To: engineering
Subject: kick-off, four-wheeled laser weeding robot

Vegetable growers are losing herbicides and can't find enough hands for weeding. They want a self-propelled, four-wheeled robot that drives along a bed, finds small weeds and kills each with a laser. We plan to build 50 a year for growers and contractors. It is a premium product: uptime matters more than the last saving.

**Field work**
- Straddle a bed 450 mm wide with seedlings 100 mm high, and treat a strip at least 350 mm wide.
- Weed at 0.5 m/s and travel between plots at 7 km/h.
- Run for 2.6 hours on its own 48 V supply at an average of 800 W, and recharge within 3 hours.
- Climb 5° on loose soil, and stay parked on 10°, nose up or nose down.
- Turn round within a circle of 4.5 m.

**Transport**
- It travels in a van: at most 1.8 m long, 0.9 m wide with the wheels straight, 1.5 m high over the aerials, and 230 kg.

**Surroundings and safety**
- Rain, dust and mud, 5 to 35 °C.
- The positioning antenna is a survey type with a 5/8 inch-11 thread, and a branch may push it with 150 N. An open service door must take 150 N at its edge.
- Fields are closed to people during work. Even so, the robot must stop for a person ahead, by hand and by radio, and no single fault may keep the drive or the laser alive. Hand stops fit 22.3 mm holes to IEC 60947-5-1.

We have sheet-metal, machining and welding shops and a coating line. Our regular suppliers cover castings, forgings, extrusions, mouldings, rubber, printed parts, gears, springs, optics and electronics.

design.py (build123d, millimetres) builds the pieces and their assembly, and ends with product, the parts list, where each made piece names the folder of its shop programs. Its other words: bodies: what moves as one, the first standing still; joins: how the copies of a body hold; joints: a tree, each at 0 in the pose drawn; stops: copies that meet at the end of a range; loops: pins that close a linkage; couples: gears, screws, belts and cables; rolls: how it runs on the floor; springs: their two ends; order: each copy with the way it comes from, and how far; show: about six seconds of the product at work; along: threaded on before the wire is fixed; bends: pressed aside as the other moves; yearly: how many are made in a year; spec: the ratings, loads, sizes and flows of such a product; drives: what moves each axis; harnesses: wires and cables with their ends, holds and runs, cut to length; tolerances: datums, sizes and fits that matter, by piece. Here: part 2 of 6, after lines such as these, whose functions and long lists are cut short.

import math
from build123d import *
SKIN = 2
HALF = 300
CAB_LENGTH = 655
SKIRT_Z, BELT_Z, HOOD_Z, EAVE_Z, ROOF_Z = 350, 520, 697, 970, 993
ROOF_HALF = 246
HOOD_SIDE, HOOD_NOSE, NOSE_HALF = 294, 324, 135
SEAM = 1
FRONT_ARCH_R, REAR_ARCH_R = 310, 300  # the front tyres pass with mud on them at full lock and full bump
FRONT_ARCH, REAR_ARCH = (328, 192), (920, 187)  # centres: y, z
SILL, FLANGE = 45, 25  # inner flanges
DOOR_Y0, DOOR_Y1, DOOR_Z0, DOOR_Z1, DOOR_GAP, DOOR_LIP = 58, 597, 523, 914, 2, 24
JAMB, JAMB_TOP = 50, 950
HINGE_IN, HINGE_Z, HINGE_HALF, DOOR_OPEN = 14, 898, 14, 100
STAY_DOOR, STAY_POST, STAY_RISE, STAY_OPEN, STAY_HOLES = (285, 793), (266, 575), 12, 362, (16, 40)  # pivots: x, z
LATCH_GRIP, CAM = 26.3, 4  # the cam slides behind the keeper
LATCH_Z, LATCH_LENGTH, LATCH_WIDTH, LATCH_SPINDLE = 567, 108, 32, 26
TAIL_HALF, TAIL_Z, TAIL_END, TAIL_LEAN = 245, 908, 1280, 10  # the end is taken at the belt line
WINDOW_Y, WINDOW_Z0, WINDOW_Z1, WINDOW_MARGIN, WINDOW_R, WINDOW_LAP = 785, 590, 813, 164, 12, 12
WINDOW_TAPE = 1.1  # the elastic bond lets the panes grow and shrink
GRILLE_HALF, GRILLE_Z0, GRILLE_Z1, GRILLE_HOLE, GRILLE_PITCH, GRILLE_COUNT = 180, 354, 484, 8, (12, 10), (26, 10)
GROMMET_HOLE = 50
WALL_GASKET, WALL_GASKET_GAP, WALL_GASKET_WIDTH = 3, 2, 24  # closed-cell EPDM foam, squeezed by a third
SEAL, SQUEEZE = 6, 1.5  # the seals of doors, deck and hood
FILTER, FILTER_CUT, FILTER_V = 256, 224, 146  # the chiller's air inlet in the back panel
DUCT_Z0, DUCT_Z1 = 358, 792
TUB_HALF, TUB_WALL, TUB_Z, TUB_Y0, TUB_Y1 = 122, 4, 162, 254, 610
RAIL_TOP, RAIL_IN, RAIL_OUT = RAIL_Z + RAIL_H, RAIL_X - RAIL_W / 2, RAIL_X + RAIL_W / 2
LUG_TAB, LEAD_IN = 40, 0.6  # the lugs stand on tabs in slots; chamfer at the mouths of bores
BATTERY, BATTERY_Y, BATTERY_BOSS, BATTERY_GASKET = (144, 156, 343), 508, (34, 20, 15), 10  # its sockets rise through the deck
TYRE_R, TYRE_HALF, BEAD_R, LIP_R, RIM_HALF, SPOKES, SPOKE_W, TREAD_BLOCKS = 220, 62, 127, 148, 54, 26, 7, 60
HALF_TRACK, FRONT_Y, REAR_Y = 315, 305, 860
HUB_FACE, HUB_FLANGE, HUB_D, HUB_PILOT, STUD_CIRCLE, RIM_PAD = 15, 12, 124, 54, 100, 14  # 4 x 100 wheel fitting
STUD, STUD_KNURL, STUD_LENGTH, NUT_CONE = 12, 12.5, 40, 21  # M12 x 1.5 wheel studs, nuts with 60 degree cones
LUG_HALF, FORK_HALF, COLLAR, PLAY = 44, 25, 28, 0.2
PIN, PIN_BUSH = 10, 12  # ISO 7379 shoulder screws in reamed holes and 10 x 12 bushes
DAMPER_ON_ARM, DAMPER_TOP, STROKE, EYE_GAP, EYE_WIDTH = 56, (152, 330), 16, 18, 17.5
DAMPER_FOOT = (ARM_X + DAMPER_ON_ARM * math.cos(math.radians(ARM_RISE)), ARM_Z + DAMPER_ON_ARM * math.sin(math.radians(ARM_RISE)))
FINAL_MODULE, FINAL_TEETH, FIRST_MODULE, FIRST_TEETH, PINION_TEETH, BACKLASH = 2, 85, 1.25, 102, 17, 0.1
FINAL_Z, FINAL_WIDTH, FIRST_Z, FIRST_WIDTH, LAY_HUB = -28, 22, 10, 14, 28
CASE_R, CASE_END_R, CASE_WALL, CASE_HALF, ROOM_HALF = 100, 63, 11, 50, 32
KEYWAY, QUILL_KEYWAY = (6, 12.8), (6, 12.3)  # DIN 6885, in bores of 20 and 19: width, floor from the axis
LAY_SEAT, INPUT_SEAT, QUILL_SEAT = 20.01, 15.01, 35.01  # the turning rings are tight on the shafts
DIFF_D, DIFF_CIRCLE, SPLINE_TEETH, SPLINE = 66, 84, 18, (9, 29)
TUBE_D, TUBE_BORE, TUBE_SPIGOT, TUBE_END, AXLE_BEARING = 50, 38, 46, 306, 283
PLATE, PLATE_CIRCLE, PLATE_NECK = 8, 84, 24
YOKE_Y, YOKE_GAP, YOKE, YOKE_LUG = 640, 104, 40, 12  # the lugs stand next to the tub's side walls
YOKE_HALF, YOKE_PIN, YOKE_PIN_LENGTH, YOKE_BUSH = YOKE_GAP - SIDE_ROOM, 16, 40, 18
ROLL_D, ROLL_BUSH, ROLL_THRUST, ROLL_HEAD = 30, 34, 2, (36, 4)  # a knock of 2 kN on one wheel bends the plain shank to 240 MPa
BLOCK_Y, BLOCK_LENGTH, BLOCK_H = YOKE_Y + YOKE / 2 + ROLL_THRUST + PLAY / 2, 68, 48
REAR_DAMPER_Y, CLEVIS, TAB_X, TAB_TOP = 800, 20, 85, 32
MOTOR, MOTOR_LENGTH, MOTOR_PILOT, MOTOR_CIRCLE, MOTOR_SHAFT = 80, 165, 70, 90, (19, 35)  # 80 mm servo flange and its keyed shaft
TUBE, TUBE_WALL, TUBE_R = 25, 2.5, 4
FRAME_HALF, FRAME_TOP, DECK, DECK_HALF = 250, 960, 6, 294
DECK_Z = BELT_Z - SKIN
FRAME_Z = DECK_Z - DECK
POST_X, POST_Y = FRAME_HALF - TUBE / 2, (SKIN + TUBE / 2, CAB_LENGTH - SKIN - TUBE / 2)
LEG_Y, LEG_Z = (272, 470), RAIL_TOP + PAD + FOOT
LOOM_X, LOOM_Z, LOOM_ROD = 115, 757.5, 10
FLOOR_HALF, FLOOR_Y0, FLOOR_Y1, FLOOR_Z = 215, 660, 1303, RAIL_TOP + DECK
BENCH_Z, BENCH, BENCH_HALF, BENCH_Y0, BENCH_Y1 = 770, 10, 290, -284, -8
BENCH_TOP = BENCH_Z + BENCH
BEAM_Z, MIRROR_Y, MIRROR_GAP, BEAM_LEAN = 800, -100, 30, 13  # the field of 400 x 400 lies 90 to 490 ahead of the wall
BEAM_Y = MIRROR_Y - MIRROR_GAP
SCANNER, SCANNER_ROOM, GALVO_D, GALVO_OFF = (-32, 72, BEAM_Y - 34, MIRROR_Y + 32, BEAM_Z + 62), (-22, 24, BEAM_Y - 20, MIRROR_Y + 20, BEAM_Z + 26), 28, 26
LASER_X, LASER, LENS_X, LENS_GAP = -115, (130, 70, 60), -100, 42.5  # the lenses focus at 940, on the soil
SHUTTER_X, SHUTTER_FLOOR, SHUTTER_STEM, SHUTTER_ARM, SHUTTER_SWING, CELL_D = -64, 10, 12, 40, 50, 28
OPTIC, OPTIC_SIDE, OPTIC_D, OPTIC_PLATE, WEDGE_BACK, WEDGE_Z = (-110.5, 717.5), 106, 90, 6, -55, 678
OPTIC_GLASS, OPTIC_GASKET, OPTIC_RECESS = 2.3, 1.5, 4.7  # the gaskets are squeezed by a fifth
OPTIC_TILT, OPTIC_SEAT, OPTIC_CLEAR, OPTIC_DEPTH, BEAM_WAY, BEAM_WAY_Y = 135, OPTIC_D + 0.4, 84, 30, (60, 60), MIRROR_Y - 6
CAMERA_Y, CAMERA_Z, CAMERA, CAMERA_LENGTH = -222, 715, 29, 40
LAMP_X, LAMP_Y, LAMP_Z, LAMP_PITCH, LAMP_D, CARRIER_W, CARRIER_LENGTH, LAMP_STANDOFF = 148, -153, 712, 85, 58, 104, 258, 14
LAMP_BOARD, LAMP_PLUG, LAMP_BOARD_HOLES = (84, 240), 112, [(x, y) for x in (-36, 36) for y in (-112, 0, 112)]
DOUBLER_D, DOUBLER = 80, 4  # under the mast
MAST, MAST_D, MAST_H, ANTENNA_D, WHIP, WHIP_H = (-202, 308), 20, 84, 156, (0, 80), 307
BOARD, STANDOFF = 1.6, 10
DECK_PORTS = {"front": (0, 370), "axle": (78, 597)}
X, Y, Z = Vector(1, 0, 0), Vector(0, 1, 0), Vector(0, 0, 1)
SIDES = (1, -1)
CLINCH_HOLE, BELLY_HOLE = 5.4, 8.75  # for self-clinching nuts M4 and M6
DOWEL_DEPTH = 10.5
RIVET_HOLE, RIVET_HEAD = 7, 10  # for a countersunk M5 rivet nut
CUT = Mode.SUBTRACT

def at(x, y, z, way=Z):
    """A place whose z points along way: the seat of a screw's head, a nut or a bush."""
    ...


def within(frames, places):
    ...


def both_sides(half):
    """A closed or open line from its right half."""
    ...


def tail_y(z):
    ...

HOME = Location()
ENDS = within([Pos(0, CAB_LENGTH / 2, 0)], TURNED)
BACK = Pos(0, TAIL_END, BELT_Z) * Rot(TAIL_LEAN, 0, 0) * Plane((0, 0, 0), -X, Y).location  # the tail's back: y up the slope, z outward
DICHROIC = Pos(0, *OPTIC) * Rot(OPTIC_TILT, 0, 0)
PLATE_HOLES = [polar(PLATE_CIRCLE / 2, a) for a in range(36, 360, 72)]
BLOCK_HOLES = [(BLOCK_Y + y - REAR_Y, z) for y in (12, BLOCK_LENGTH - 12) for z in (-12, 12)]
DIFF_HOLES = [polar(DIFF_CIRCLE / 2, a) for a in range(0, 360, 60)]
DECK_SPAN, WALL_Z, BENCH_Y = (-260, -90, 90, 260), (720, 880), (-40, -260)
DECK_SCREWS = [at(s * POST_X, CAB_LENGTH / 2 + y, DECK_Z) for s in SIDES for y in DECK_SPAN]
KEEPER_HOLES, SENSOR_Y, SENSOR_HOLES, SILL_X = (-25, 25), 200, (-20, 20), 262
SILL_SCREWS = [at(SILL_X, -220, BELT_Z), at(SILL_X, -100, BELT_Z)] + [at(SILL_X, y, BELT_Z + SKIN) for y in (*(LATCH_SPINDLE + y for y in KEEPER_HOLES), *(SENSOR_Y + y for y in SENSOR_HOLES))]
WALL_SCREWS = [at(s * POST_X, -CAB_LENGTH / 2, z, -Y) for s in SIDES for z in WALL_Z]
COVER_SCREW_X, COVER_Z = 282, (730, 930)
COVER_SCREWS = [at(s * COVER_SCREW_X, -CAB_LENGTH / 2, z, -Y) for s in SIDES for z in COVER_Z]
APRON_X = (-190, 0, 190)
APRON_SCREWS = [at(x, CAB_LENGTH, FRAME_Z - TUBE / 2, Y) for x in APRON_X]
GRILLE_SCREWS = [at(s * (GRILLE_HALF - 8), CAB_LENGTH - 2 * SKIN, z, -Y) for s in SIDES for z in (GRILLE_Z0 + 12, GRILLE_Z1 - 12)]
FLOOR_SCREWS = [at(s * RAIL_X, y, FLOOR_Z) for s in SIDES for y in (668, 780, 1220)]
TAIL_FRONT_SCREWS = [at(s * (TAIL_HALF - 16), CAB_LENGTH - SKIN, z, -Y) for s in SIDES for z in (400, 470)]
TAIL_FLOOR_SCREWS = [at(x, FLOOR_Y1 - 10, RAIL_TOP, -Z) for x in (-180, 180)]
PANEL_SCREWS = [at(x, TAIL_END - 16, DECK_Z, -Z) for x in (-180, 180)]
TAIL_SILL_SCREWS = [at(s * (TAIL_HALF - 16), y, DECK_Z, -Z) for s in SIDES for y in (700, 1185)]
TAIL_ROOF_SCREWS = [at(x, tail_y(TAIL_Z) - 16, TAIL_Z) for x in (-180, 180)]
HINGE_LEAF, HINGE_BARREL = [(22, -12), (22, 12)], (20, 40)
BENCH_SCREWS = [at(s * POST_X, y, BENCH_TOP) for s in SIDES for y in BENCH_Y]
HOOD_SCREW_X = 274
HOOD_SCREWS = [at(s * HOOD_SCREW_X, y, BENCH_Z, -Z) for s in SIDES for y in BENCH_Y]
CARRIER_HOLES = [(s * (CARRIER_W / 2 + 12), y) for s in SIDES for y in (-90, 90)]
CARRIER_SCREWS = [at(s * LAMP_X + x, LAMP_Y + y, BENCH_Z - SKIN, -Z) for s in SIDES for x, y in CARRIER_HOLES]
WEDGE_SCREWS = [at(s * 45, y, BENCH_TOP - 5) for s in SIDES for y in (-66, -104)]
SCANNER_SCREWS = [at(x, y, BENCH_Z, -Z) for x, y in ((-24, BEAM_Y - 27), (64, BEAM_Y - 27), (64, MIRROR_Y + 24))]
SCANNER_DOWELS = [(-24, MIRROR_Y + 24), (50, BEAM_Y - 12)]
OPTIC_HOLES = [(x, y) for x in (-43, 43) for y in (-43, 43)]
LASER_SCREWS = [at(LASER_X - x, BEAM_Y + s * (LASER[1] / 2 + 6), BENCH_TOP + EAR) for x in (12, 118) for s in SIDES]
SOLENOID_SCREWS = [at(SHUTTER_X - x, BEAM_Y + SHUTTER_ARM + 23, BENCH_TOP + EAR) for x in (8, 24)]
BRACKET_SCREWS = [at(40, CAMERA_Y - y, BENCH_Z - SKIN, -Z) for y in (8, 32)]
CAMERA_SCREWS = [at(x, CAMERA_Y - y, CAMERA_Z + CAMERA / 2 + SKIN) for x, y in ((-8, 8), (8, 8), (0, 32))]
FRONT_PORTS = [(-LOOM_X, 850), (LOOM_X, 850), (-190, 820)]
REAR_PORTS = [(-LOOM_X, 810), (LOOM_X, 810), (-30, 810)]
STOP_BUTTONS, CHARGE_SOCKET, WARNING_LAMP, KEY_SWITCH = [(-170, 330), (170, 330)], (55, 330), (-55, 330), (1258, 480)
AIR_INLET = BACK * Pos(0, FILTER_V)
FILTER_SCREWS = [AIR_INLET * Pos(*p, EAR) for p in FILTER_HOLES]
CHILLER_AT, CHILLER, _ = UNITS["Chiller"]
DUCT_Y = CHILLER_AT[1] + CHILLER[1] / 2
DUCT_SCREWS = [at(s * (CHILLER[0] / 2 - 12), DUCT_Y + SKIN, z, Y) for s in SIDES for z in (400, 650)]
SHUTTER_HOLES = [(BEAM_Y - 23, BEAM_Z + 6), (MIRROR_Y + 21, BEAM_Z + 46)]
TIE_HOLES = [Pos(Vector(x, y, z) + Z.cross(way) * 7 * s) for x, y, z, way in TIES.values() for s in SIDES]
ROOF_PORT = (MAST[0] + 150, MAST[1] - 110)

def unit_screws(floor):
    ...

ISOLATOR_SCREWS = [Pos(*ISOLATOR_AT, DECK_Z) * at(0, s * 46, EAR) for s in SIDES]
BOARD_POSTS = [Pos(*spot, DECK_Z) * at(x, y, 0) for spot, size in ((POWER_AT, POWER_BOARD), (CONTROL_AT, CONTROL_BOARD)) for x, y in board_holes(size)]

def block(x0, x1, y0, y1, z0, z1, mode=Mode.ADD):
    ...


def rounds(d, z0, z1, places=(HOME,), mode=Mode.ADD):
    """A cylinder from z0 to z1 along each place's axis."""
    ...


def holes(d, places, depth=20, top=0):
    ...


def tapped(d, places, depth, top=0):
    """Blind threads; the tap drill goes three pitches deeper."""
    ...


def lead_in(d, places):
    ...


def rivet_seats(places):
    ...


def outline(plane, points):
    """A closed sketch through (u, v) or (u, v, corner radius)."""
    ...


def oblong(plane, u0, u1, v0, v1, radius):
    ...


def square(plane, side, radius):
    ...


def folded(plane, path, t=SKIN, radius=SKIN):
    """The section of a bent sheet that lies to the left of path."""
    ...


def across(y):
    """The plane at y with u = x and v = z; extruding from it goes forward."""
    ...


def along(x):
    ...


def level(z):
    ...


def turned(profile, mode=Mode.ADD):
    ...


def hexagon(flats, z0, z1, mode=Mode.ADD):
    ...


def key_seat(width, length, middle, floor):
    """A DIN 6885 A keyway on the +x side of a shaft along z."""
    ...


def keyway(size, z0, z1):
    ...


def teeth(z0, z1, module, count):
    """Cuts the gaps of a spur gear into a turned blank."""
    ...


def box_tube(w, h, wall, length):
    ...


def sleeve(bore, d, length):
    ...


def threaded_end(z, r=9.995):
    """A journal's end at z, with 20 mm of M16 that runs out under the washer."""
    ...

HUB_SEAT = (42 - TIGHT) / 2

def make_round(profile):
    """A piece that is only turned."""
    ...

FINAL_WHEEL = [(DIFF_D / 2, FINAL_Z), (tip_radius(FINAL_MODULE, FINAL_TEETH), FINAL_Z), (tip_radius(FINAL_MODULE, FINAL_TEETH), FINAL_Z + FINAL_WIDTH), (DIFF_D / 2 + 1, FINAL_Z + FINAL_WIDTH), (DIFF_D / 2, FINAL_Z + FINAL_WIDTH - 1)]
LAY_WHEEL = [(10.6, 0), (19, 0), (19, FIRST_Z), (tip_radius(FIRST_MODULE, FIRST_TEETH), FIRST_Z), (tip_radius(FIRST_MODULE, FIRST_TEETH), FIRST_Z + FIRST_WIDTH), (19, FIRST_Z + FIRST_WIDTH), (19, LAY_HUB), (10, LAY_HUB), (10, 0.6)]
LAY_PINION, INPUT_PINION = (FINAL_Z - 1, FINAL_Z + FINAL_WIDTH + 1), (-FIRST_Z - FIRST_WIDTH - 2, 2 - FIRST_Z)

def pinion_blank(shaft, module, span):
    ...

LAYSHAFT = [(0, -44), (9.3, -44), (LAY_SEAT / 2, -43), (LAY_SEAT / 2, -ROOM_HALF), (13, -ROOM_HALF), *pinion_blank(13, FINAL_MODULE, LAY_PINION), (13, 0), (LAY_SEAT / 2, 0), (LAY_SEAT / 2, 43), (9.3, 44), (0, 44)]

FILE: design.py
QUILL_END, QUILL_FLOOR, RUN_OUT, RUN_OUT_Z = 44, 12, 7, 18  # the motor's shaft plugs into the hollow end; the keyway runs out in a hole, which lets grease to the key
INPUT_SHAFT = [
    (0, -78), (5, -78), (5.49, -77), (5.49, -51), (6.8, -51), (INPUT_SEAT / 2, -49), (INPUT_SEAT / 2, -ROOM_HALF), (8.9, -ROOM_HALF), *pinion_blank(8.9, FIRST_MODULE, INPUT_PINION), (8.9, 2), (19.5, 14), (19.5, ROOM_HALF),
    (QUILL_SEAT / 2, ROOM_HALF), (QUILL_SEAT / 2, QUILL_END - 1), (17, QUILL_END), (10.1, QUILL_END), (MOTOR_SHAFT[0] / 2, QUILL_END - LEAD_IN), (MOTOR_SHAFT[0] / 2, QUILL_FLOOR), (0, QUILL_FLOOR),
]
HALF_SHAFT = [(0, SPLINE[0]), (9, SPLINE[0]), (9.98, SPLINE[0] + 1), (9.98, SPLINE[1] - 1), (7.7, SPLINE[1] + 2), (7.7, 48), (12.5, 60), (12.5, AXLE_BEARING), (9.995, AXLE_BEARING), *threaded_end(HALF_TRACK + HUB_FACE - 0.5)]
CLIP_SEAT = (AXLE_BEARING + 12, AXLE_BEARING + 13.85, 44.5)  # DIN 472, 42 x 1.75
AXLE_TUBE = [(TUBE_BORE / 2, CASE_HALF - 4), (22.5, CASE_HALF - 4), (22.98, CASE_HALF - 3.5), (22.98, CASE_HALF + PLATE), (TUBE_D / 2, CASE_HALF + PLATE), (TUBE_D / 2, TUBE_END), (21.5, TUBE_END), (HUB_SEAT, TUBE_END - 1), (HUB_SEAT, AXLE_BEARING), (TUBE_BORE / 2, AXLE_BEARING)]
ROLL_PIN = [  # pressed through the yoke from the front, so that no shoulder stands where it bends most
    (0, -YOKE), (ROLL_HEAD[0] / 2, -YOKE), (ROLL_HEAD[0] / 2, ROLL_HEAD[1] - YOKE), (ROLL_D / 2 + 0.02, ROLL_HEAD[1] - YOKE), (ROLL_D / 2 + 0.02, -3), (ROLL_D / 2 - 0.01, -1),
    *threaded_end(BLOCK_LENGTH + 2 * ROLL_THRUST + PLAY, ROLL_D / 2 - 0.01),
]
LAY_KEY, BRAKE_KEY, HUB_KEY, MOTOR_KEY = (6, 25, LAY_HUB / 2, 6.5), (4, 16, -67, 3), (6, 28, HALF_TRACK - 2, 6.5), (6, 25, -20, 6)  # width, length, middle, floor


def make_final_wheel():
    with BuildPart() as wheel:
        turned(FINAL_WHEEL)
        teeth(FINAL_Z, FINAL_Z + FINAL_WIDTH, FINAL_MODULE, FINAL_TEETH)
        holes(6, DIFF_HOLES, FINAL_WIDTH, FINAL_Z + FINAL_WIDTH)
    return wheel.part


def make_lay_wheel():
    with BuildPart() as wheel:
        turned(LAY_WHEEL)
        teeth(FIRST_Z, FIRST_Z + FIRST_WIDTH, FIRST_MODULE, FIRST_TEETH)
        keyway(KEYWAY, 0, LAY_HUB)
    return wheel.part


def make_layshaft():
    with BuildPart() as shaft:
        turned(LAYSHAFT)
        teeth(*LAY_PINION, FINAL_MODULE, PINION_TEETH)
        key_seat(*LAY_KEY)
    return shaft.part


def make_input_shaft():
    with BuildPart() as shaft:
        turned(INPUT_SHAFT)
        teeth(*INPUT_PINION, FIRST_MODULE, PINION_TEETH)
        key_seat(*BRAKE_KEY)
        holes(RUN_OUT, [at(19.5, 0, RUN_OUT_Z, X)])
        keyway(QUILL_KEYWAY, RUN_OUT_Z, QUILL_END)
    return shaft.part


def make_half_shaft():
    with BuildPart() as shaft:
        turned(HALF_SHAFT)
        teeth(SPLINE[0], SPLINE[1] + 2, 1, SPLINE_TEETH)
        key_seat(*HUB_KEY)
    return shaft.part


def make_axle_tube():
    with BuildPart() as tube:
        turned(AXLE_TUBE)
        rounds(CLIP_SEAT[2], *CLIP_SEAT[:2], mode=CUT)
    return tube.part


def make_trailing_plate():
    nose = BLOCK_Y - REAR_Y
    with BuildPart() as plate:
        extrude(outline(Plane.XY, [(nose, -PLATE_NECK, 5), (-100, -PLATE_NECK, 40), (-20, -54, 50), (54, -54, 50), (54, 54, 50), (-20, 54, 50), (-100, PLATE_NECK, 40), (nose, PLATE_NECK, 5)]), PLATE)
        holes(TUBE_SPIGOT + PLAY, [HOME], top=PLATE)
        holes(9, PLATE_HOLES + BLOCK_HOLES, top=PLATE)
    return plate.part


def make_damper_clevis():
    u, v = REAR_DAMPER_Y - REAR_Y, DAMPER_FOOT[1] - TYRE_R
    gap = EYE_GAP / 2
    with BuildPart() as clevis:
        with BuildSketch(level(-CLEVIS / 2)):
            Circle(TUBE_D / 2 + 8)
            add(outline(Plane.XY, [(u - gap - 12, v + 10, 3), (u - gap, v + 10), (u - gap, v - 14, 3), (u + gap, v - 14, 3), (u + gap, v + 10), (-36, v + 12), (-30, -8), (-4, -28), (-22, v - 26, 10), (u - gap - 12, v - 26, 10)]))
            Circle(TUBE_D / 2 + PLAY, mode=CUT)
        extrude(amount=CLEVIS)
        holes(PIN, [at(u, v, 0, X)], 30)
        tapped(8, [at(u + gap, v, 0, -X)], 15)
    return clevis.part


def make_tie_tab():
    with BuildPart() as tab:
        extrude(outline(level(-TUB_WALL / 2), [(-50, TAB_TOP - 10, 3), (-50, TAB_TOP, 3), (14, TAB_TOP, 3), (14, 10), (-18, 10), (-28, TAB_TOP - 10, 3)]), TUB_WALL)
        holes(TUBE_D + PLAY, [HOME], top=TUB_WALL)
    return tab.part


YOKE_SEAT = YOKE_GAP + YOKE_LUG + 1  # the heads of the two pivot screws


def make_yoke():
    ends, front = [at(s * YOKE_SEAT, 0, 0, X * s) for s in SIDES], at(0, -YOKE / 2, 0, -Y)
    with BuildPart() as yoke:
        block(-YOKE_HALF, YOKE_HALF, -YOKE / 2, YOKE / 2, -BLOCK_H / 2, BLOCK_H / 2)
        holes(ROLL_D, [front], YOKE)
        holes(ROLL_HEAD[0] + 1, [front], ROLL_HEAD[1])
        lead_in(ROLL_D, [front * Pos(0, 0, -ROLL_HEAD[1])])
        holes(YOKE_PIN, ends, YOKE_PIN_LENGTH)
        lead_in(YOKE_PIN, [at(s * YOKE_HALF, 0, 0, X * s) for s in SIDES])
        tapped(12, ends, 21, -YOKE_PIN_LENGTH)
    return yoke.part


def make_roll_pin():
    return make_round(ROLL_PIN)


ROLL_SEATS = [at(0, 0, 0, -Y), at(0, BLOCK_LENGTH, 0, Y)]


def make_roll_block():
    with BuildPart() as piece:
        block(-CASE_HALF, CASE_HALF, 0, BLOCK_LENGTH, -BLOCK_H / 2, BLOCK_H / 2)
        holes(ROLL_BUSH, ROLL_SEATS[:1], BLOCK_LENGTH)
        lead_in(ROLL_BUSH, ROLL_SEATS)
        tapped(8, [at(s * CASE_HALF, REAR_Y + u - BLOCK_Y, v, X * s) for s in SIDES for u, v in BLOCK_HOLES], 15)
    return piece.part


# Upper frame

CROSS_TUBE, TIE_TUBE, LONG_TUBE = 2 * FRAME_HALF, 2 * (FRAME_HALF - TUBE), CAB_LENGTH - 2 * (SKIN + TUBE)
POST, LEG, CANTILEVER = FRAME_TOP - FRAME_Z, FRAME_Z - TUBE - LEG_Z, SKIN - BENCH_Y0


def frame_tube(length, seats=()):
    """A square tube along z with seats for rivet nuts in its +y wall, or else a vent."""
    with BuildPart() as tube:
        box_tube(TUBE, TUBE, TUBE_WALL, length)
        if seats:
            rivet_seats([at(0, TUBE / 2, z, Y) for z in seats])
        else:
            holes(3.3, [at(0, TUBE / 2, 0, Y)], 2 * TUBE_WALL)
    return tube.part


def make_leg():
    return frame_tube(LEG)


def make_cross_tube():
    return frame_tube(CROSS_TUBE, APRON_X)


def make_long_tube():
    return frame_tube(LONG_TUBE)


def make_deck_tube():
    return frame_tube(LONG_TUBE, DECK_SPAN)


def make_tie_tube():
    return frame_tube(TIE_TUBE)


def make_post():
    return frame_tube(POST, [z - FRAME_Z - POST / 2 for z in WALL_Z])


def make_cantilever():
    return frame_tube(CANTILEVER, [SKIN - CANTILEVER / 2 - y for y in BENCH_Y])


def make_loom_rod():
    with BuildPart() as rod:
        Cylinder(LOOM_ROD / 2, LONG_TUBE)
    return rod.part


def round_boss(z, margin, y=0):
    """The outline of the battery's socket boss, with a margin."""
    w, h = (half + margin for half in BATTERY_BOSS[:2])
    return oblong(level(z), -w, w, y - h, y + h, 5 + margin)


def make_deck():
    with BuildPart() as deck:
        extrude(oblong(level(FRAME_Z), -DECK_HALF, DECK_HALF, SKIN + TUBE + 4, CAB_LENGTH - SKIN - TUBE - 4, 5), DECK)
        holes(5.5, DECK_SCREWS + TIE_HOLES)
        holes(4, within(ENDS, SILL_SCREWS) + unit_screws(DECK_Z) + ISOLATOR_SCREWS)
        holes(3, BOARD_POSTS)
        holes(40, list(DECK_PORTS.values()), top=DECK_Z)
        extrude(round_boss(FRAME_Z, 3, BATTERY_Y), DECK, mode=CUT)
    return deck.part


def make_battery_gasket():
    with BuildPart() as gasket:
        extrude(round_boss(0, 18), BATTERY_GASKET)
        extrude(round_boss(0, 4), BATTERY_GASKET, mode=CUT)
    return gasket.part


def make_deck_seal():
    """It fills the room between the deck's end and the wall, round the posts and under the sills."""
    wall = SKIN - CAB_LENGTH / 2
    half = [(FRAME_HALF - TUBE, wall), (FRAME_HALF - TUBE, wall + TUBE, TUBE_R), (FRAME_HALF, wall + TUBE, TUBE_R), (FRAME_HALF, wall), (DECK_HALF, wall), (DECK_HALF, wall + TUBE + 4 + SQUEEZE)]
    with BuildPart() as seal:
        extrude(outline(level(FRAME_Z), both_sides(half)), SEAL)
    return seal.part


def make_tail_floor():
    with BuildPart() as floor:
        extrude(oblong(level(RAIL_TOP), -FLOOR_HALF, FLOOR_HALF, FLOOR_Y0, FLOOR_Y1, 5), DECK)
        extrude(oblong(level(RAIL_TOP), -80, 80, 760, 1020, 20), DECK, mode=CUT)  # the gear case rises into this
        holes(5.5, FLOOR_SCREWS)
        holes(4.5, TAIL_FLOOR_SCREWS)
        holes(4, unit_screws(FLOOR_Z))
    return floor.part


# Skins


def arch_line(bottom):
    return both_sides([(HALF, bottom), (HALF, EAVE_Z), (ROOF_HALF, ROOF_Z)])


def gable(bottom, gap):
    """The outline of a wall that stands inside the cover or the hood."""
    inset = SKIN + gap
    slope = math.atan2(ROOF_Z - EAVE_Z, HALF - ROOF_HALF)
    return both_sides([(HALF - inset, bottom), (HALF - inset, EAVE_Z - inset * math.tan(math.pi / 4 - slope / 2), 2), (ROOF_HALF - inset * math.tan(slope / 2), ROOF_Z - inset, 2)])


def make_cabinet_cover():
    with BuildPart() as cover:
        extrude(folded(across(CAB_LENGTH), arch_line(BELT_Z)), CAB_LENGTH)
        extrude(oblong(along(0), DOOR_Y0 - DOOR_GAP, DOOR_Y1 + DOOR_GAP, BELT_Z - 10, DOOR_Z1 + DOOR_GAP, 1), HALF, both=True, mode=CUT)
        holes(8.5, [MAST], top=ROOF_Z)
        holes(10.2, [WHIP, ROOF_PORT], top=ROOF_Z)
    return cover.part


def make_door_post(s):
    """A channel inside the cover's leg: one flange lies on the gasket of the wall at y = 0, the other carries the hinge."""
    x, y = HALF - SKIN, SKIN + WALL_GASKET_GAP
    with BuildPart() as post:
        path = [(x - 30, s * y), (x, s * y), (x, s * JAMB), (x - 44, s * JAMB)]
        extrude(folded(level(BELT_Z + 5), path[::s]), JAMB_TOP - BELT_Z - 5)
        holes(CLINCH_HOLE, [at(COVER_SCREW_X, 0, z, -Y * s) for z in COVER_Z], 6)
        holes(CLINCH_HOLE, [at(HALF - HINGE_IN - u, s * JAMB, HINGE_Z + v, Y * s) for u, v in HINGE_LEAF], 6)
        holes(4, [at(STAY_POST[0], s * JAMB, STAY_POST[1] - u, Y * s) for u in STAY_HOLES], 6)
    return post.part


def end_wall(ports):
    extrude(outline(across(SKIN - CAB_LENGTH / 2), gable(BELT_Z, 0.4)), SKIN)
    holes(5.5, WALL_SCREWS)
    holes(5, COVER_SCREWS)
    holes(GROMMET_HOLE, [at(x, -CAB_LENGTH / 2, z, -Y) for x, z in ports])


def make_gable_strip(bottom, squeeze, width, thickness):
    """A seal that follows the inside of the cover or the hood, from y = 0 forward."""
    with BuildPart() as strip:
        extrude(outline(across(0), gable(bottom, -squeeze)), thickness)
        extrude(outline(across(0), gable(bottom, width - squeeze)), thickness, mode=CUT)
    return strip.part


def make_wall_gasket():
    strip = make_gable_strip(BELT_Z, 1, WALL_GASKET_WIDTH, WALL_GASKET)
    with BuildPart() as gasket:
        with Locations((0, SKIN + WALL_GASKET - CAB_LENGTH / 2, 0)):
            add(strip)
        holes(5, COVER_SCREWS)
    return gasket.part


def make_front_wall():
    with BuildPart() as wall:
        end_wall(FRONT_PORTS)
        for s in SIDES:  # the cantilevers pass here
            extrude(oblong(across(SKIN - CAB_LENGTH / 2), s * POST_X - 17, s * POST_X + 17, BENCH_Z - TUBE - 5, BENCH_Z + 5, 4), SKIN, mode=CUT)
    return wall.part


def make_rear_wall():
    with BuildPart() as wall:
        end_wall([(-x, z) for x, z in REAR_PORTS])
    return wall.part


DOOR_HALF = (DOOR_Y1 - DOOR_Y0) / 2
HINGES = [Pos(HALF - HINGE_IN, -s * (CAB_LENGTH / 2 - JAMB), HINGE_Z) * Plane((0, 0, 0), -X, Y * s).location for s in SIDES]
DOOR_SCREWS = [at(HALF - HINGE_IN, s * (CAB_LENGTH / 2 - JAMB - y), DOOR_Z1) for s in SIDES for y in HINGE_BARREL]
LATCH = at(HALF, 0, LATCH_Z, X)
LATCH_HOLES = [(-47, 0), (47, 0)]
CAM_Z = -LATCH_GRIP


def stay_places(pivot, y, way):
    return [Plane((pivot[0], -s * y, pivot[1]), way, Y * s).location for s in SIDES]


STAY_HEADS, STAY_FEET = stay_places(STAY_DOOR, DOOR_HALF - SKIN, Z), stay_places(STAY_POST, CAB_LENGTH / 2 - JAMB, -Z)
STAYS = stay_places(STAY_DOOR, DOOR_HALF - SKIN - STAY_RISE, (STAY_POST[0] - STAY_DOOR[0], 0, STAY_POST[1] - STAY_DOOR[1]))
STAY_STUDS = [Pos(u, 0, -SKIN) for u in STAY_HOLES]


def make_door():
    lip, corner = HALF - DOOR_LIP, 5
    with BuildPart() as door:
        extrude(folded(across(DOOR_HALF - corner), [(lip, DOOR_Z0), (HALF, DOOR_Z0), (HALF, DOOR_Z1), (lip, DOOR_Z1)]), 2 * (DOOR_HALF - corner))
        extrude(folded(level(DOOR_Z0 + corner), [(lip, -DOOR_HALF), (HALF, -DOOR_HALF), (HALF, DOOR_HALF), (lip, DOOR_HALF)]), DOOR_Z1 - DOOR_Z0 - 2 * corner)
        block(lip, HALF - HINGE_IN + 4.5, -DOOR_HALF, DOOR_HALF, HINGE_Z - 8, DOOR_Z1 - corner, CUT)  # the hinge pins pass here
        rounds(4, 0, SKIN, within(STAY_HEADS, STAY_STUDS), CUT)
        extrude(oblong(Plane(LATCH), -40.3, 40.3, -11.3, 11.3, 2), -SKIN, mode=CUT)
        holes(4.5, DOOR_SCREWS + [LATCH * Pos(*p) for p in LATCH_HOLES], 3)
    return door.part


def make_door_seal():
    """A hollow profile inside the opening's sides and top; the door's lips wipe into it. Drawn solid"""
    jamb, inner = CAB_LENGTH / 2 - JAMB, DOOR_HALF - SQUEEZE
    top = DOOR_Z1 - SQUEEZE
    with BuildPart() as seal:
        extrude(outline(along(HALF - SKIN), both_sides([(jamb, BELT_Z), (jamb, top + jamb - inner)])), -SEAL)
        extrude(outline(along(HALF - SKIN), both_sides([(inner, BELT_Z), (inner, top, 3)])), -SEAL, mode=CUT)
    return seal.part


def make_sill_seal():
    with BuildPart() as seal:
        block(HALF - 16, HALF - 4, SQUEEZE - DOOR_HALF, DOOR_HALF - SQUEEZE, BELT_Z, DOOR_Z0 + SQUEEZE)
    return seal.part


def make_latch_cam():
    with BuildPart() as cam:
        extrude(oblong(Plane.XY, -10, 10, -34, 10, 6), -CAM)
        block(-4.1, 4.1, -4.1, 4.1, 0, -CAM, CUT)
    return cam.part


def make_keeper():
    with BuildPart() as keeper:
        extrude(folded(across(35), [(SILL_X - 8, BELT_Z), (HALF - DOOR_LIP, BELT_Z), (HALF - DOOR_LIP, LATCH_Z - 20)]), 70)
        holes(4.5, [(SILL_X, y) for y in KEEPER_HOLES], top=BELT_Z + SKIN)
    return keeper.part


def make_side_skirt(s):
    with BuildPart() as skirt:
        extrude(folded(across(CAB_LENGTH), [(s * HALF, SKIRT_Z), (s * HALF, BELT_Z), (s * (HALF - SILL), BELT_Z)][::s]), CAB_LENGTH)
        holes(2 * FRONT_ARCH_R, [at(s * HALF, *FRONT_ARCH, X * s)])
        holes(4.5, within([ENDS[s < 0]], SILL_SCREWS), 5)
    return skirt.part


def make_front_skirt():
    with BuildPart() as skirt:
        extrude(folded(along(SKIN - HALF), [(0, BELT_Z), (0, SKIRT_Z), (FLANGE, SKIRT_Z)]), 2 * (HALF - SKIN))
        for s in SIDES:  # the side skirts' flanges lie in these notches
            extrude(outline(across(SKIN), [(s * x, z) for x, z in SILL_NOTCH]), SKIN, mode=CUT)
    return skirt.part


SILL_NOTCH = [(HALF - SILL - 0.5, BELT_Z), (HALF - SILL - 0.5, DECK_Z), (HALF - 2 * SKIN, DECK_Z), (HALF - SKIN, DECK_Z - SKIN), (HALF - SKIN, BELT_Z)]


def make_apron():
    with BuildPart() as apron:
        block(SKIN + PLAY - HALF, HALF - SKIN - PLAY, CAB_LENGTH - SKIN, CAB_LENGTH, SKIRT_Z, BELT_Z)
        for s in SIDES:
            extrude(outline(across(CAB_LENGTH), [(s * x, z) for x, z in SILL_NOTCH]), SKIN, mode=CUT)
        extrude(oblong(across(CAB_LENGTH), 18 - GRILLE_HALF, GRILLE_HALF - 18, GRILLE_Z0 + 12, GRILLE_Z1 - 12, 5), SKIN, mode=CUT)
        holes(5.5, APRON_SCREWS)
        holes(CLINCH_HOLE, GRILLE_SCREWS)
        holes(5, TAIL_FRONT_SCREWS)
    return apron.part


def make_grille():
    with BuildPart() as grille:
        with BuildSketch():
            Rectangle(2 * GRILLE_HALF, GRILLE_Z1 - GRILLE_Z0)
            with Locations(*[(s * GRILLE_PITCH[0] / 4, s * GRILLE_PITCH[1] / 2) for s in SIDES]), GridLocations(GRILLE_PITCH[0], 2 * GRILLE_PITCH[1], GRILLE_COUNT[0], GRILLE_COUNT[1] // 2):
                Circle(GRILLE_HOLE / 2, mode=CUT)
            with GridLocations(2 * GRILLE_HALF - 16, GRILLE_Z1 - GRILLE_Z0 - 24, 2, 2):
                Circle(2.25, mode=CUT)
        extrude(amount=SKIN)
    return grille.part


NOSE_LINE = both_sides([(HALF - SKIN, -HOOD_SIDE), (NOSE_HALF, -HOOD_NOSE)])


def make_hood():
    with BuildPart() as hood:
        extrude(folded(across(-SEAM), arch_line(HOOD_Z)), HOOD_NOSE)
        extrude(outline(Plane.XY, [(HALF + 1, 0), (HALF + 1, -HOOD_SIDE), *NOSE_LINE, (-HALF - 1, -HOOD_SIDE), (-HALF - 1, 0)]), ROOF_Z + 1, mode=Mode.INTERSECT)
    return hood.part


def make_nose():
    with BuildPart() as nose:
        extrude(folded(level(HOOD_Z), NOSE_LINE[::-1]), ROOF_Z - HOOD_Z)
        top = gable(HOOD_Z, 0)[1:-1]
        extrude(outline(across(0), [(HALF, top[0][1] - 1), *top[1:-1], (-HALF, top[0][1] - 1), (-HALF, ROOF_Z + 1), (HALF, ROOF_Z + 1)]), HOOD_NOSE + 1, mode=CUT)
    return nose.part


HOOD_RAIL_Y = sum(BENCH_Y) / 2


def make_hood_rail():
    with BuildPart() as rail:
        extrude(folded(across(125), [(HOOD_SCREW_X - 10, BENCH_TOP), (HALF - SKIN, BENCH_TOP), (HALF - SKIN, BENCH_TOP + 30)]), 250)
        holes(CLINCH_HOLE, [(HOOD_SCREW_X, y - HOOD_RAIL_Y) for y in BENCH_Y], top=BENCH_TOP + SKIN)
    return rail.part


def window_outline(x, lap):
    low, high, r = WINDOW_Z0 - lap, WINDOW_Z1 + lap, WINDOW_R + lap
    return outline(along(x), [(WINDOW_Y - lap, low, r), (tail_y(low) - WINDOW_MARGIN + lap, low, r), (tail_y(high) - WINDOW_MARGIN + lap, high, r), (WINDOW_Y - lap, high, r)])


def make_tail_cover():
    low, high, sill_end = BELT_Z + 2 * SKIN, TAIL_Z - 2 * SKIN, 1203
    with BuildPart() as cover:
        extrude(folded(across(TAIL_END), both_sides([(TAIL_HALF - FLANGE, BELT_Z), (TAIL_HALF, BELT_Z), (TAIL_HALF, TAIL_Z)])), TAIL_END - CAB_LENGTH - SEAM)
        block(-HALF, HALF, sill_end, TAIL_END, BELT_Z, low + 1, CUT)  # the sills end short, to pass the back panel
        for s in SIDES:
            block(s * TAIL_HALF, s * (TAIL_HALF - SKIN), sill_end + SKIN, TAIL_END, BELT_Z, low + 1)
        extrude(outline(along(0), [(TAIL_END, BELT_Z), (tail_y(high), high), (tail_y(high), TAIL_Z + 1), (TAIL_END + 1, TAIL_Z + 1), (TAIL_END + 1, BELT_Z)]), HALF, both=True, mode=CUT)
        extrude(window_outline(0, 0), HALF, both=True, mode=CUT)
        holes(CLINCH_HOLE, TAIL_SILL_SCREWS, 5)
        holes(5, TAIL_ROOF_SCREWS, 3)
    return cover.part


def make_window():
    with BuildPart() as pane:
        extrude(window_outline(-1.5, WINDOW_LAP), 3)
    return pane.part


def make_window_tape():
    with BuildPart() as tape:
        extrude(window_outline(-WINDOW_TAPE / 2, WINDOW_LAP), WINDOW_TAPE)
        extrude(window_outline(-WINDOW_TAPE / 2, 0), WINDOW_TAPE, mode=CUT)
    return tape.part


def leaning_panel(low, high):
    """A part of the tail's back, with a flange turned in at the bottom and at the top."""
    extrude(folded(along(SKIN + PLAY - TAIL_HALF), [(tail_y(low) - FLANGE, low), (tail_y(low), low), (tail_y(high), high), (tail_y(high) - FLANGE, high)]), 2 * (TAIL_HALF - SKIN - PLAY))
    for s in SIDES:
        for z, way in ((low, 1), (high, -1)):
            v = (z - BELT_Z) / math.cos(math.radians(TAIL_LEAN))
            with Locations(BACK):
                block(s * (FLOOR_HALF - 2), s * HALF, v - way * 8, v + way * 5, 1, -6, CUT)
                block(s * (FLOOR_HALF - 2), s * HALF, v - 12, v + 12, -SKIN - 1, -2 * FLANGE, CUT)


def make_back_panel():
    with BuildPart() as panel:
        leaning_panel(BELT_Z, TAIL_Z - SKIN)
        holes(22.3, [BACK * Pos(*p) for p in (*STOP_BUTTONS, CHARGE_SOCKET, WARNING_LAMP)], 3)  # IEC 60947-5-1 holes
        holes(CLINCH_HOLE, PANEL_SCREWS + TAIL_ROOF_SCREWS + FILTER_SCREWS, 5)
        extrude(square(Plane(AIR_INLET), FILTER_CUT, 4), -SKIN, mode=CUT)
    return panel.part


def make_air_duct():
    """The chiller draws only through the filter; it blows into the tail, and out at the grille and the arches."""
    half, corner, far = CHILLER[0] / 2, 5, TAIL_END + 50
    low, below, above, high = ((tail_y(z) - 2 * SKIN, z) for z in (DUCT_Z0, BELT_Z - 5, BELT_Z + 5, DUCT_Z1))
    belt = [below, (TAIL_END - FLANGE - 3, below[1]), (TAIL_END - FLANGE - 3, above[1]), above]
    with BuildPart() as duct:
        extrude(folded(level(DUCT_Z0 + corner), both_sides([(half, far), (half, DUCT_Y)])[::-1]), DUCT_Z1 - DUCT_Z0 - 2 * corner)
        extrude(outline(along(0), [low, *belt, high, (far, DUCT_Z1), (far, DUCT_Z0)]), HALF, both=True, mode=CUT)
        extrude(folded(along(corner - half), [high, (DUCT_Y, DUCT_Z1), (DUCT_Y, DUCT_Z0), low]), 2 * (half - corner))
        extrude(oblong(across(DUCT_Y + SKIN), 22 - half, half - 22, FLOOR_Z + 24, FLOOR_Z + CHILLER[2] - 20, 8), SKIN, mode=CUT)
        holes(4.5, DUCT_SCREWS, SKIN)
    return duct.part


def make_back_skirt():
    with BuildPart() as skirt:
        leaning_panel(FLOOR_Z, BELT_Z)
        holes(5, PANEL_SCREWS, 5)
        holes(CLINCH_HOLE, TAIL_FLOOR_SCREWS, 9)
    return skirt.part


def make_tail_skirt(s):
    x, front, top = s * TAIL_HALF, CAB_LENGTH + 2 * SKIN, BELT_Z - 2 * SKIN
    with BuildPart() as skirt:
        extrude(outline(along(x), [(front, SKIRT_Z), (tail_y(SKIRT_Z), SKIRT_Z), (tail_y(top), top), (front + SKIN, top), (front + SKIN, top - SKIN), (front, top - SKIN)]), -s * SKIN)
        extrude(folded(across(tail_y(top)), [(x, top - 1), (x, BELT_Z), (x - s * FLANGE, BELT_Z)][::s]), tail_y(top) - front - SKIN)
        extrude(folded(level(SKIRT_Z), [(x - s * FLANGE, CAB_LENGTH), (x, CAB_LENGTH), (x, front + 1)][::s]), top - SKIN - SKIRT_Z)
        holes(2 * REAR_ARCH_R, [at(x, *REAR_ARCH, X * s)], 3)
        holes(CLINCH_HOLE, TAIL_FRONT_SCREWS, 5)
        holes(5, TAIL_SILL_SCREWS, 5)
        if s < 0:
            holes(16.2, [at(x, *KEY_SWITCH, -X)], 3)
    return skirt.part


MAST_PROFILE = [(0, 0), (20, 0), (20, 4), (MAST_D / 2, 8), (MAST_D / 2, MAST_H), (6.3, MAST_H), (6.3, MAST_H + 4), (7.94, MAST_H + 5.5), (7.94, MAST_H + 16.5), (6.5, MAST_H + 18), (0, MAST_H + 18)]  # 5/8-11 UNC survey stud


def make_mast():
    with BuildPart() as mast:
        turned(MAST_PROFILE)
        tapped(8, [at(0, 0, 0, -Z)], 18)
    return mast.part


def make_doubler():
    return make_round(sleeve(8.5, DOUBLER_D, DOUBLER))


# Optical head

LAMP_PORTS, CAMERA_PORT = [(s * LAMP_X, LAMP_Y + LAMP_PLUG) for s in SIDES], (-74, -34)


def make_optical_baseplate():
    with BuildPart() as plate:
        extrude(oblong(level(BENCH_Z), -BENCH_HALF, BENCH_HALF, BENCH_Y0, BENCH_Y1, 8), BENCH)
        holes(56, [(0, BEAM_WAY_Y)], top=BENCH_TOP)  # the beam's way down
        holes(30, [*LAMP_PORTS, CAMERA_PORT], top=BENCH_TOP)
        holes(5.5, BENCH_SCREWS + SCANNER_SCREWS + TIE_HOLES)
        holes(4.5, HOOD_SCREWS + WEDGE_SCREWS)
        holes(8, WEDGE_SCREWS, 5, 5)
        holes(4, CARRIER_SCREWS + LASER_SCREWS + SOLENOID_SCREWS + BRACKET_SCREWS + unit_screws(BENCH_TOP))
        holes(6, SCANNER_DOWELS, top=BENCH_TOP)
    return plate.part


GALVOS = [Pos(0, BEAM_Y, BEAM_Z) * Rot(0, 0, 45), at(0, MIRROR_Y, BEAM_Z, X) * Rot(0, 0, -45 - BEAM_LEAN / 2)]
GALVO_SEATS = (SCANNER[4] - BEAM_Z, SCANNER[1])
GALVO_SCREWS = [at(0, BEAM_Y - GALVO_D / 2, BEAM_Z + 44, -Y), at(48, MIRROR_Y + GALVO_D / 2, BEAM_Z, Y)]


def make_scanner_block():
    with BuildPart() as scanner:
        block(*SCANNER[:4], BENCH_TOP, SCANNER[4])
        extrude(oblong(level(BENCH_TOP), *SCANNER_ROOM[:4], 10), SCANNER_ROOM[4] - BENCH_TOP, mode=CUT)
        rounds(GALVO_D, 10, 80, GALVOS, CUT)
        lead_in(GALVO_D, [galvo * Pos(0, 0, seat) for galvo, seat in zip(GALVOS, GALVO_SEATS)])
        tapped(4, [at(SCANNER[0], *p, -X) for p in SHUTTER_HOLES], 10)
        holes(12, [at(SCANNER[0], BEAM_Y, BEAM_Z, -X)])
        rounds(8, -3, 22, GALVO_SCREWS, CUT)
        tapped(5, SCANNER_SCREWS, 12, -BENCH)
        for d, spot in zip((6, 8), SCANNER_DOWELS):
            rounds(d, BENCH_TOP, BENCH_TOP + DOWEL_DEPTH, [spot], CUT)
    return scanner.part

def make_dichroic_holder():
    slope = sum(OPTIC)
    with BuildPart() as wedge:
        extrude(outline(along(-OPTIC_SIDE / 2), [(WEDGE_BACK, BENCH_Z), (WEDGE_BACK, WEDGE_Z), (slope - WEDGE_Z, WEDGE_Z), (-150, slope + 150), (-150, BENCH_Z)]), OPTIC_SIDE)
        holes(OPTIC_SEAT, [DICHROIC], OPTIC_RECESS)
        holes(OPTIC_CLEAR, [DICHROIC], OPTIC_DEPTH)
        holes(BEAM_WAY[0], [(0, BEAM_WAY_Y)], BEAM_WAY[1], BENCH_Z)
        tapped(4, [DICHROIC * Pos(*p) for p in OPTIC_HOLES], 8)
        tapped(4, WEDGE_SCREWS, 9, -5)
        tapped(4, [DICHROIC * at(s * OPTIC_SIDE / 2, y, -7, X * s) for s in SIDES for y in (-28, 28)], 6)
    return wedge.part


def make_optic_retainer():
    with BuildPart() as plate:
        extrude(oblong(Plane.XY, -OPTIC_SIDE / 2, OPTIC_SIDE / 2, -OPTIC_SIDE / 2, OPTIC_SIDE / 2, 4), OPTIC_PLATE)
        holes(OPTIC_D - 4, [HOME], top=OPTIC_PLATE)
        holes(4.5, OPTIC_HOLES, top=OPTIC_PLATE)
    return plate.part


def make_optic_gasket():
    return make_round(sleeve(OPTIC_CLEAR, OPTIC_D, OPTIC_GASKET))


BARREL_LENS = LENS_X - LASER_X
LENS_BARREL = [(4, -8), (7.3, -8), (8, -7.3), (8, -2.5), (7.2, -2), (7.2, 0), (12, 0), (12, 28), (9.2, 28), (9.2, 30), (10, 30.8), (10, 45.3), (9.3, 46), (5.1, 46), (5.1, BARREL_LENS), (4, BARREL_LENS)]  # M16 x 1 and M20 x 1
FOCUS_LENS = BARREL_LENS + LENS_GAP
CELL_R, CELL_GROOVE = CELL_D / 2 - 0.05, (55.5, 57.6)  # for an O-ring 25 x 1.5
FOCUS_CELL = [
    (10, 36), (CELL_R, 36), (CELL_R, CELL_GROOVE[0]), *((12.8, z) for z in CELL_GROOVE), (CELL_R, CELL_GROOVE[1]), (CELL_R, 60), (13, 61),
    (5.1, 61), (5.1, FOCUS_LENS), (4.5, FOCUS_LENS), (4.5, 52), (9.5, 52), (9.5, 49), (10, 49),
]


def make_shutter_blade():
    """Its polished tip throws the beam sideways, onto the black wall of the housing."""
    with BuildPart() as blade:
        extrude(folded(across(8), [(-6, 0), (SHUTTER_ARM - 7, 0), (SHUTTER_ARM + 7, 14)]), 16)
        block(-2.6, 2.6, -2.6, 2.6, 0, SKIN, CUT)
    return blade.part


def make_shutter_housing():
    """It closes the beam's way from the focus cell to the scanner, and is the beam dump. Its z is the beam."""
    length = SCANNER[0] - SHUTTER_X
    with BuildPart() as housing:
        extrude(oblong(Plane.XY, -30, SHUTTER_ARM + 19, BENCH_TOP + 0.5 - BEAM_Z, 56, 4), length)
        extrude(outline(level(SHUTTER_FLOOR), [(x, y, 7) for x, y in ((SHUTTER_ARM + 12, -15), (SHUTTER_ARM + 12, 12), (22, 48), (-16, 48), (-16, -15))]), length, mode=CUT)
        holes(CELL_D, [at(0, 0, 0, -Z)], SHUTTER_FLOOR)
        lead_in(CELL_D, [at(0, 0, 0, -Z)])
        holes(10, [at(SHUTTER_ARM, 0, 0, -Z)], SHUTTER_FLOOR)
        holes(4.5, [at(y - BEAM_Y, z - BEAM_Z, 0, -Z) for y, z in SHUTTER_HOLES], length)
    return housing.part


def make_camera_bracket():
    low = CAMERA_Z + CAMERA / 2
    with BuildPart() as bracket:
        extrude(folded(across(CAMERA_Y), [(-CAMERA / 2, low), (24, low), (24, BENCH_Z - SKIN), (50, BENCH_Z - SKIN)]), CAMERA_LENGTH)
        holes(3.4, CAMERA_SCREWS, 3)
        holes(4.5, BRACKET_SCREWS, 3)
    return bracket.part


def make_lamp_carrier():
    half, top = CARRIER_W / 2, BENCH_Z - LAMP_Z - SKIN
    with BuildPart() as carrier:
        extrude(folded(across(CARRIER_LENGTH / 2), both_sides([(half + 20, top), (half, top), (half, 0)])[::-1]), CARRIER_LENGTH)
        holes(LAMP_D, [(0, k * LAMP_PITCH) for k in (-1, 0, 1)], top=SKIN)
        holes(4.2, LAMP_BOARD_HOLES, top=SKIN)
        holes(5, CARRIER_HOLES, top=top + SKIN)
    return carrier.part


def make_diffuser():
    with BuildPart() as disc:
        rounds(LAMP_D + 8, 0, 2)
    return disc.part


def make_board(size, mounting, peg=None):
    with BuildPart() as board:
        with BuildSketch():
            Rectangle(*size)
            with Locations(*mounting):
                Circle(1.6, mode=CUT)
            if peg:
                with Locations(peg):
                    Circle(1.2, mode=CUT)
        extrude(amount=BOARD)
    return board.part


# Bought parts

HEADS = {3: (5.5, 2.5), 4: (7, 3), 5: (8.5, 4), 6: (10, 5), 8: (13, 6), 10: (16, 8)}  # ISO 4762: head and socket
FLATS = {4: 7, 8: 13, 10: 16, 16: 24}
SHOULDERS = {10: (16, 7, 8, 13), 16: (24, 11, 12, 18)}  # ISO 7379: head and its height, thread and its length


def shank(d, z, length):
    return [(d / 2, z), (d / 2, z - length + 0.12 * d), (0.38 * d, z - length), (0, z - length)]


def make_cap_screw(d, length):
    head, socket = HEADS[d]
    with BuildPart() as screw:
        turned([(0, d), (head / 2 - d / 10, d), (head / 2, 0.9 * d), (head / 2, 0), *shank(d, 0, length)])
        hexagon(socket, 0.45 * d, d, CUT)
    return screw.part


def make_button_screw(d, length):
    with BuildPart() as screw:
        turned([(0, 0.55 * d), (0.55 * d, 0.55 * d, d / 3), (0.95 * d, 0.1 * d), (0.95 * d, 0), *shank(d, 0, length)])
        hexagon(0.6 * d, 0.15 * d, d, CUT)
    return screw.part


def make_tapping_screw(d, length):
    with BuildPart() as screw:
        turned([(0, 0.83 * d), (0.62 * d, 0.83 * d), (0.95 * d, 0.48 * d), (0.95 * d, 0), (d / 2, 0), (d / 2, 0.8 * d - length), (d / 10, -length), (0, -length)])
        hexagon(0.6 * d, 0.4 * d, d, CUT)
    return screw.part


def make_wheel_stud():
    return make_round([(0, 4), (9, 4, 1), (9, 0), (STUD_KNURL / 2, 0), (STUD_KNURL / 2, -10), *shank(STUD, -11, STUD_LENGTH - 11)])


def make_set_screw(d, length):
    with BuildPart() as screw:
        turned([(0, 0), *shank(d, 0, length)])
        hexagon(d / 2, -d / 2, 0, CUT)
    return screw.part


def make_shoulder_screw(length, d=PIN):
    (head, height, size, tip), r = SHOULDERS[d], d / 2 - 0.02  # f9
    with BuildPart() as screw:
        turned([(0, height), (head / 2 - 0.6, height), (head / 2, height - 0.6), (head / 2, 0), (r, 0), (r, 0.4 - length), (r - 0.4, -length), *shank(size, -length, tip)])
        hexagon(d / 2, 0.45 * height, height, CUT)
    return screw.part


def make_nut(d, height, crown=0, flats=None):
    flats = flats or FLATS[d]
    with BuildPart() as nut:
        hexagon(flats, 0, height)
        if crown:
            turned([(0, height), (0.47 * flats, height), (0.4 * flats, height + crown), (0, height + crown)])
        rounds(d, 0, height + crown, mode=CUT)
    return nut.part


def nut_cone(d):
    """The 60 degree seat, down to the diameter d."""
    depth = (NUT_CONE - d) / 2 / math.tan(math.radians(30))
    return [(0, 0), (NUT_CONE / 2, 0), (d / 2, -depth), (0, -depth)]


def make_wheel_nut():
    with BuildPart() as nut:
        turned(nut_cone(14))
        hexagon(19, 0, 12)
        turned([(0, 12), (9.2, 12), (9.2, 21, 7), (0, 21)])
        holes(STUD, [HOME], 30, 17)
    return nut.part


def make_clinch_nut(d=4, hole=CLINCH_HOLE, body=7.9, height=2):
    return make_round([(d / 2, -0.9), (hole / 2, -0.9), (hole / 2, 0), (body / 2, 0), (body / 2, height), (d / 2, height)])


def make_rivet_nut():  # without the collar that forms behind the wall when it is set
    r = RIVET_HOLE / 2
    return make_round([(2.8, 0), (RIVET_HEAD / 2, 0), (r, r - RIVET_HEAD / 2), (r, -11.5), (2.5, -11.5), (2.5, -5), (2.8, -5)])


def make_pin(d, length):
    return make_round([(0, 0), (0.4 * d, 0), (d / 2, d / 10), (d / 2, length - d / 10), (0.4 * d, length), (0, length)])


def make_diamond_pin(d, height, shank, depth):
    """Its head slides in its hole, and is relieved along x, the line to the round dowel."""
    lead, r = d / 10, d / 2 - 0.007
    with BuildPart() as pin:
        turned([(0, -depth), (shank / 2 - lead, -depth), (shank / 2, lead - depth), (shank / 2, 0), (0, 0)])
        turned([(0, 0), (r, 0), (r, height - lead), (r - lead, height), (0, height)])
        for s in SIDES:
            extrude(outline(Plane.XY, [(s * 0.4 * d, 0), (s * lead, d / 2), (s * d, d / 2), (s * d, -d / 2), (s * lead, -d / 2)]), height, mode=CUT)
    return pin.part


def make_board_post():
    with BuildPart() as post:
        hexagon(5.5, 0, STANDOFF)
        rounds(3, 0, -6)
        holes(3, [HOME], 7, STANDOFF)
    return post.part


def make_key(width, length, middle, floor):
    with BuildPart() as key:
        with BuildSketch(along(floor)), Locations((0, middle)):
            SlotOverall(length, width, rotation=90)
        extrude(amount=width)
    return key.part


def make_bush(bore, d, flange, length):
    """The flange lies on z = 0."""
    wall, r = (d - bore) / 2, bore / 2 + 0.015
    return make_round([(r, wall), (flange / 2, wall), (flange / 2, 0), (d / 2, 0), (d / 2, wall - length + 0.6), (d / 2 - 0.3, wall - length), (r, wall - length)])


BEARINGS = {"6002": (15, 32, 9, 20.4), "6004": (20, 42, 12, 27), "6006": (30, 55, 13, 38), "6907": (35, 55, 10, 41)}  # bore, outside, width, inner ring


def ball_track(r, width, gap):
    return [(r + gap + rise, width / 2 + s * (2 + gap)) for rise, s in ((0, -1), (1, -1), (1, 1), (0, 1))]


def make_inner_ring(size):
    bore, _, width, land = BEARINGS[size]
    return make_round([(bore / 2, 0), (land / 2, 0), *ball_track(land / 2, width, 0), (land / 2, width), (bore / 2, width)])


def make_outer_ring(size):
    _, d, width, land = BEARINGS[size]
    return make_round([(land / 2 + 0.03, 0.3), (d / 2 - 3, 0.3), (d / 2 - 3, 0), (d / 2, 0), (d / 2, width), (d / 2 - 3, width), (d / 2 - 3, width - 0.3), (land / 2 + 0.03, width - 0.3), *ball_track(land / 2, width, 0.03)[::-1]])


CIRCLIP_T = 1.75  # ring thickness
CIRCLIP_LUG = 5.9  # height of the lugs, across the ring
CIRCLIP_B = 4.1  # ring's width opposite the gap
CIRCLIP_HOLE = 2.5  # plier holes
CIRCLIP_GROOVE = 44.5  # groove diameter
CIRCLIP_GAP = 7.1  # gap between the lugs, fitted


def make_circlip_ring():
    outer = CIRCLIP_GROOVE / 2  # it presses on the groove's floor
    reach, across = outer - CIRCLIP_LUG + CIRCLIP_HOLE, CIRCLIP_GAP / 2 + CIRCLIP_HOLE  # a plier hole from the middle of the ring, and of the gap
    turn = math.asin(across / reach)
    with BuildPart() as ring:
        with BuildSketch() as flat:
            Circle(outer + CIRCLIP_B)
            with Locations((0, -0.2 * CIRCLIP_B)):
                Circle(outer - 0.8 * CIRCLIP_B, mode=Mode.SUBTRACT)  # off centre: the ring thins towards its lugs
            with Locations(Location((0, 0, 0), (0, 0, math.degrees(turn)))):
                with Locations((-CIRCLIP_GAP / 4, -outer)):
                    Rectangle(2 * CIRCLIP_HOLE + CIRCLIP_GAP / 2, 2 * CIRCLIP_LUG)
            mirror(about=Plane.YZ)
            Circle(outer, mode=Mode.INTERSECT)
            Rectangle(CIRCLIP_GAP, 2 * outer, align=(Align.CENTER, Align.MAX), mode=Mode.SUBTRACT)
            fillet(flat.vertices(), 0.2 * CIRCLIP_B)
            with Locations(*[(side * across, -reach * math.cos(turn)) for side in (-1, 1)]):
                Circle(CIRCLIP_HOLE / 2, mode=Mode.SUBTRACT)  # for the pliers
        extrude(amount=CIRCLIP_T)
    return ring.part


def make_grommet(hole, panel, lip=4):  # without the diaphragm that closes round the cables
    r = hole / 2
    return make_round([(r - lip, 2.2, 1), (r + lip, 2.2, 1), (r + lip, 0), (r, 0), (r, -panel), (r + lip, -panel), (r + lip, -panel - 2.2, 1), (r - lip, -panel - 2.2, 1)])
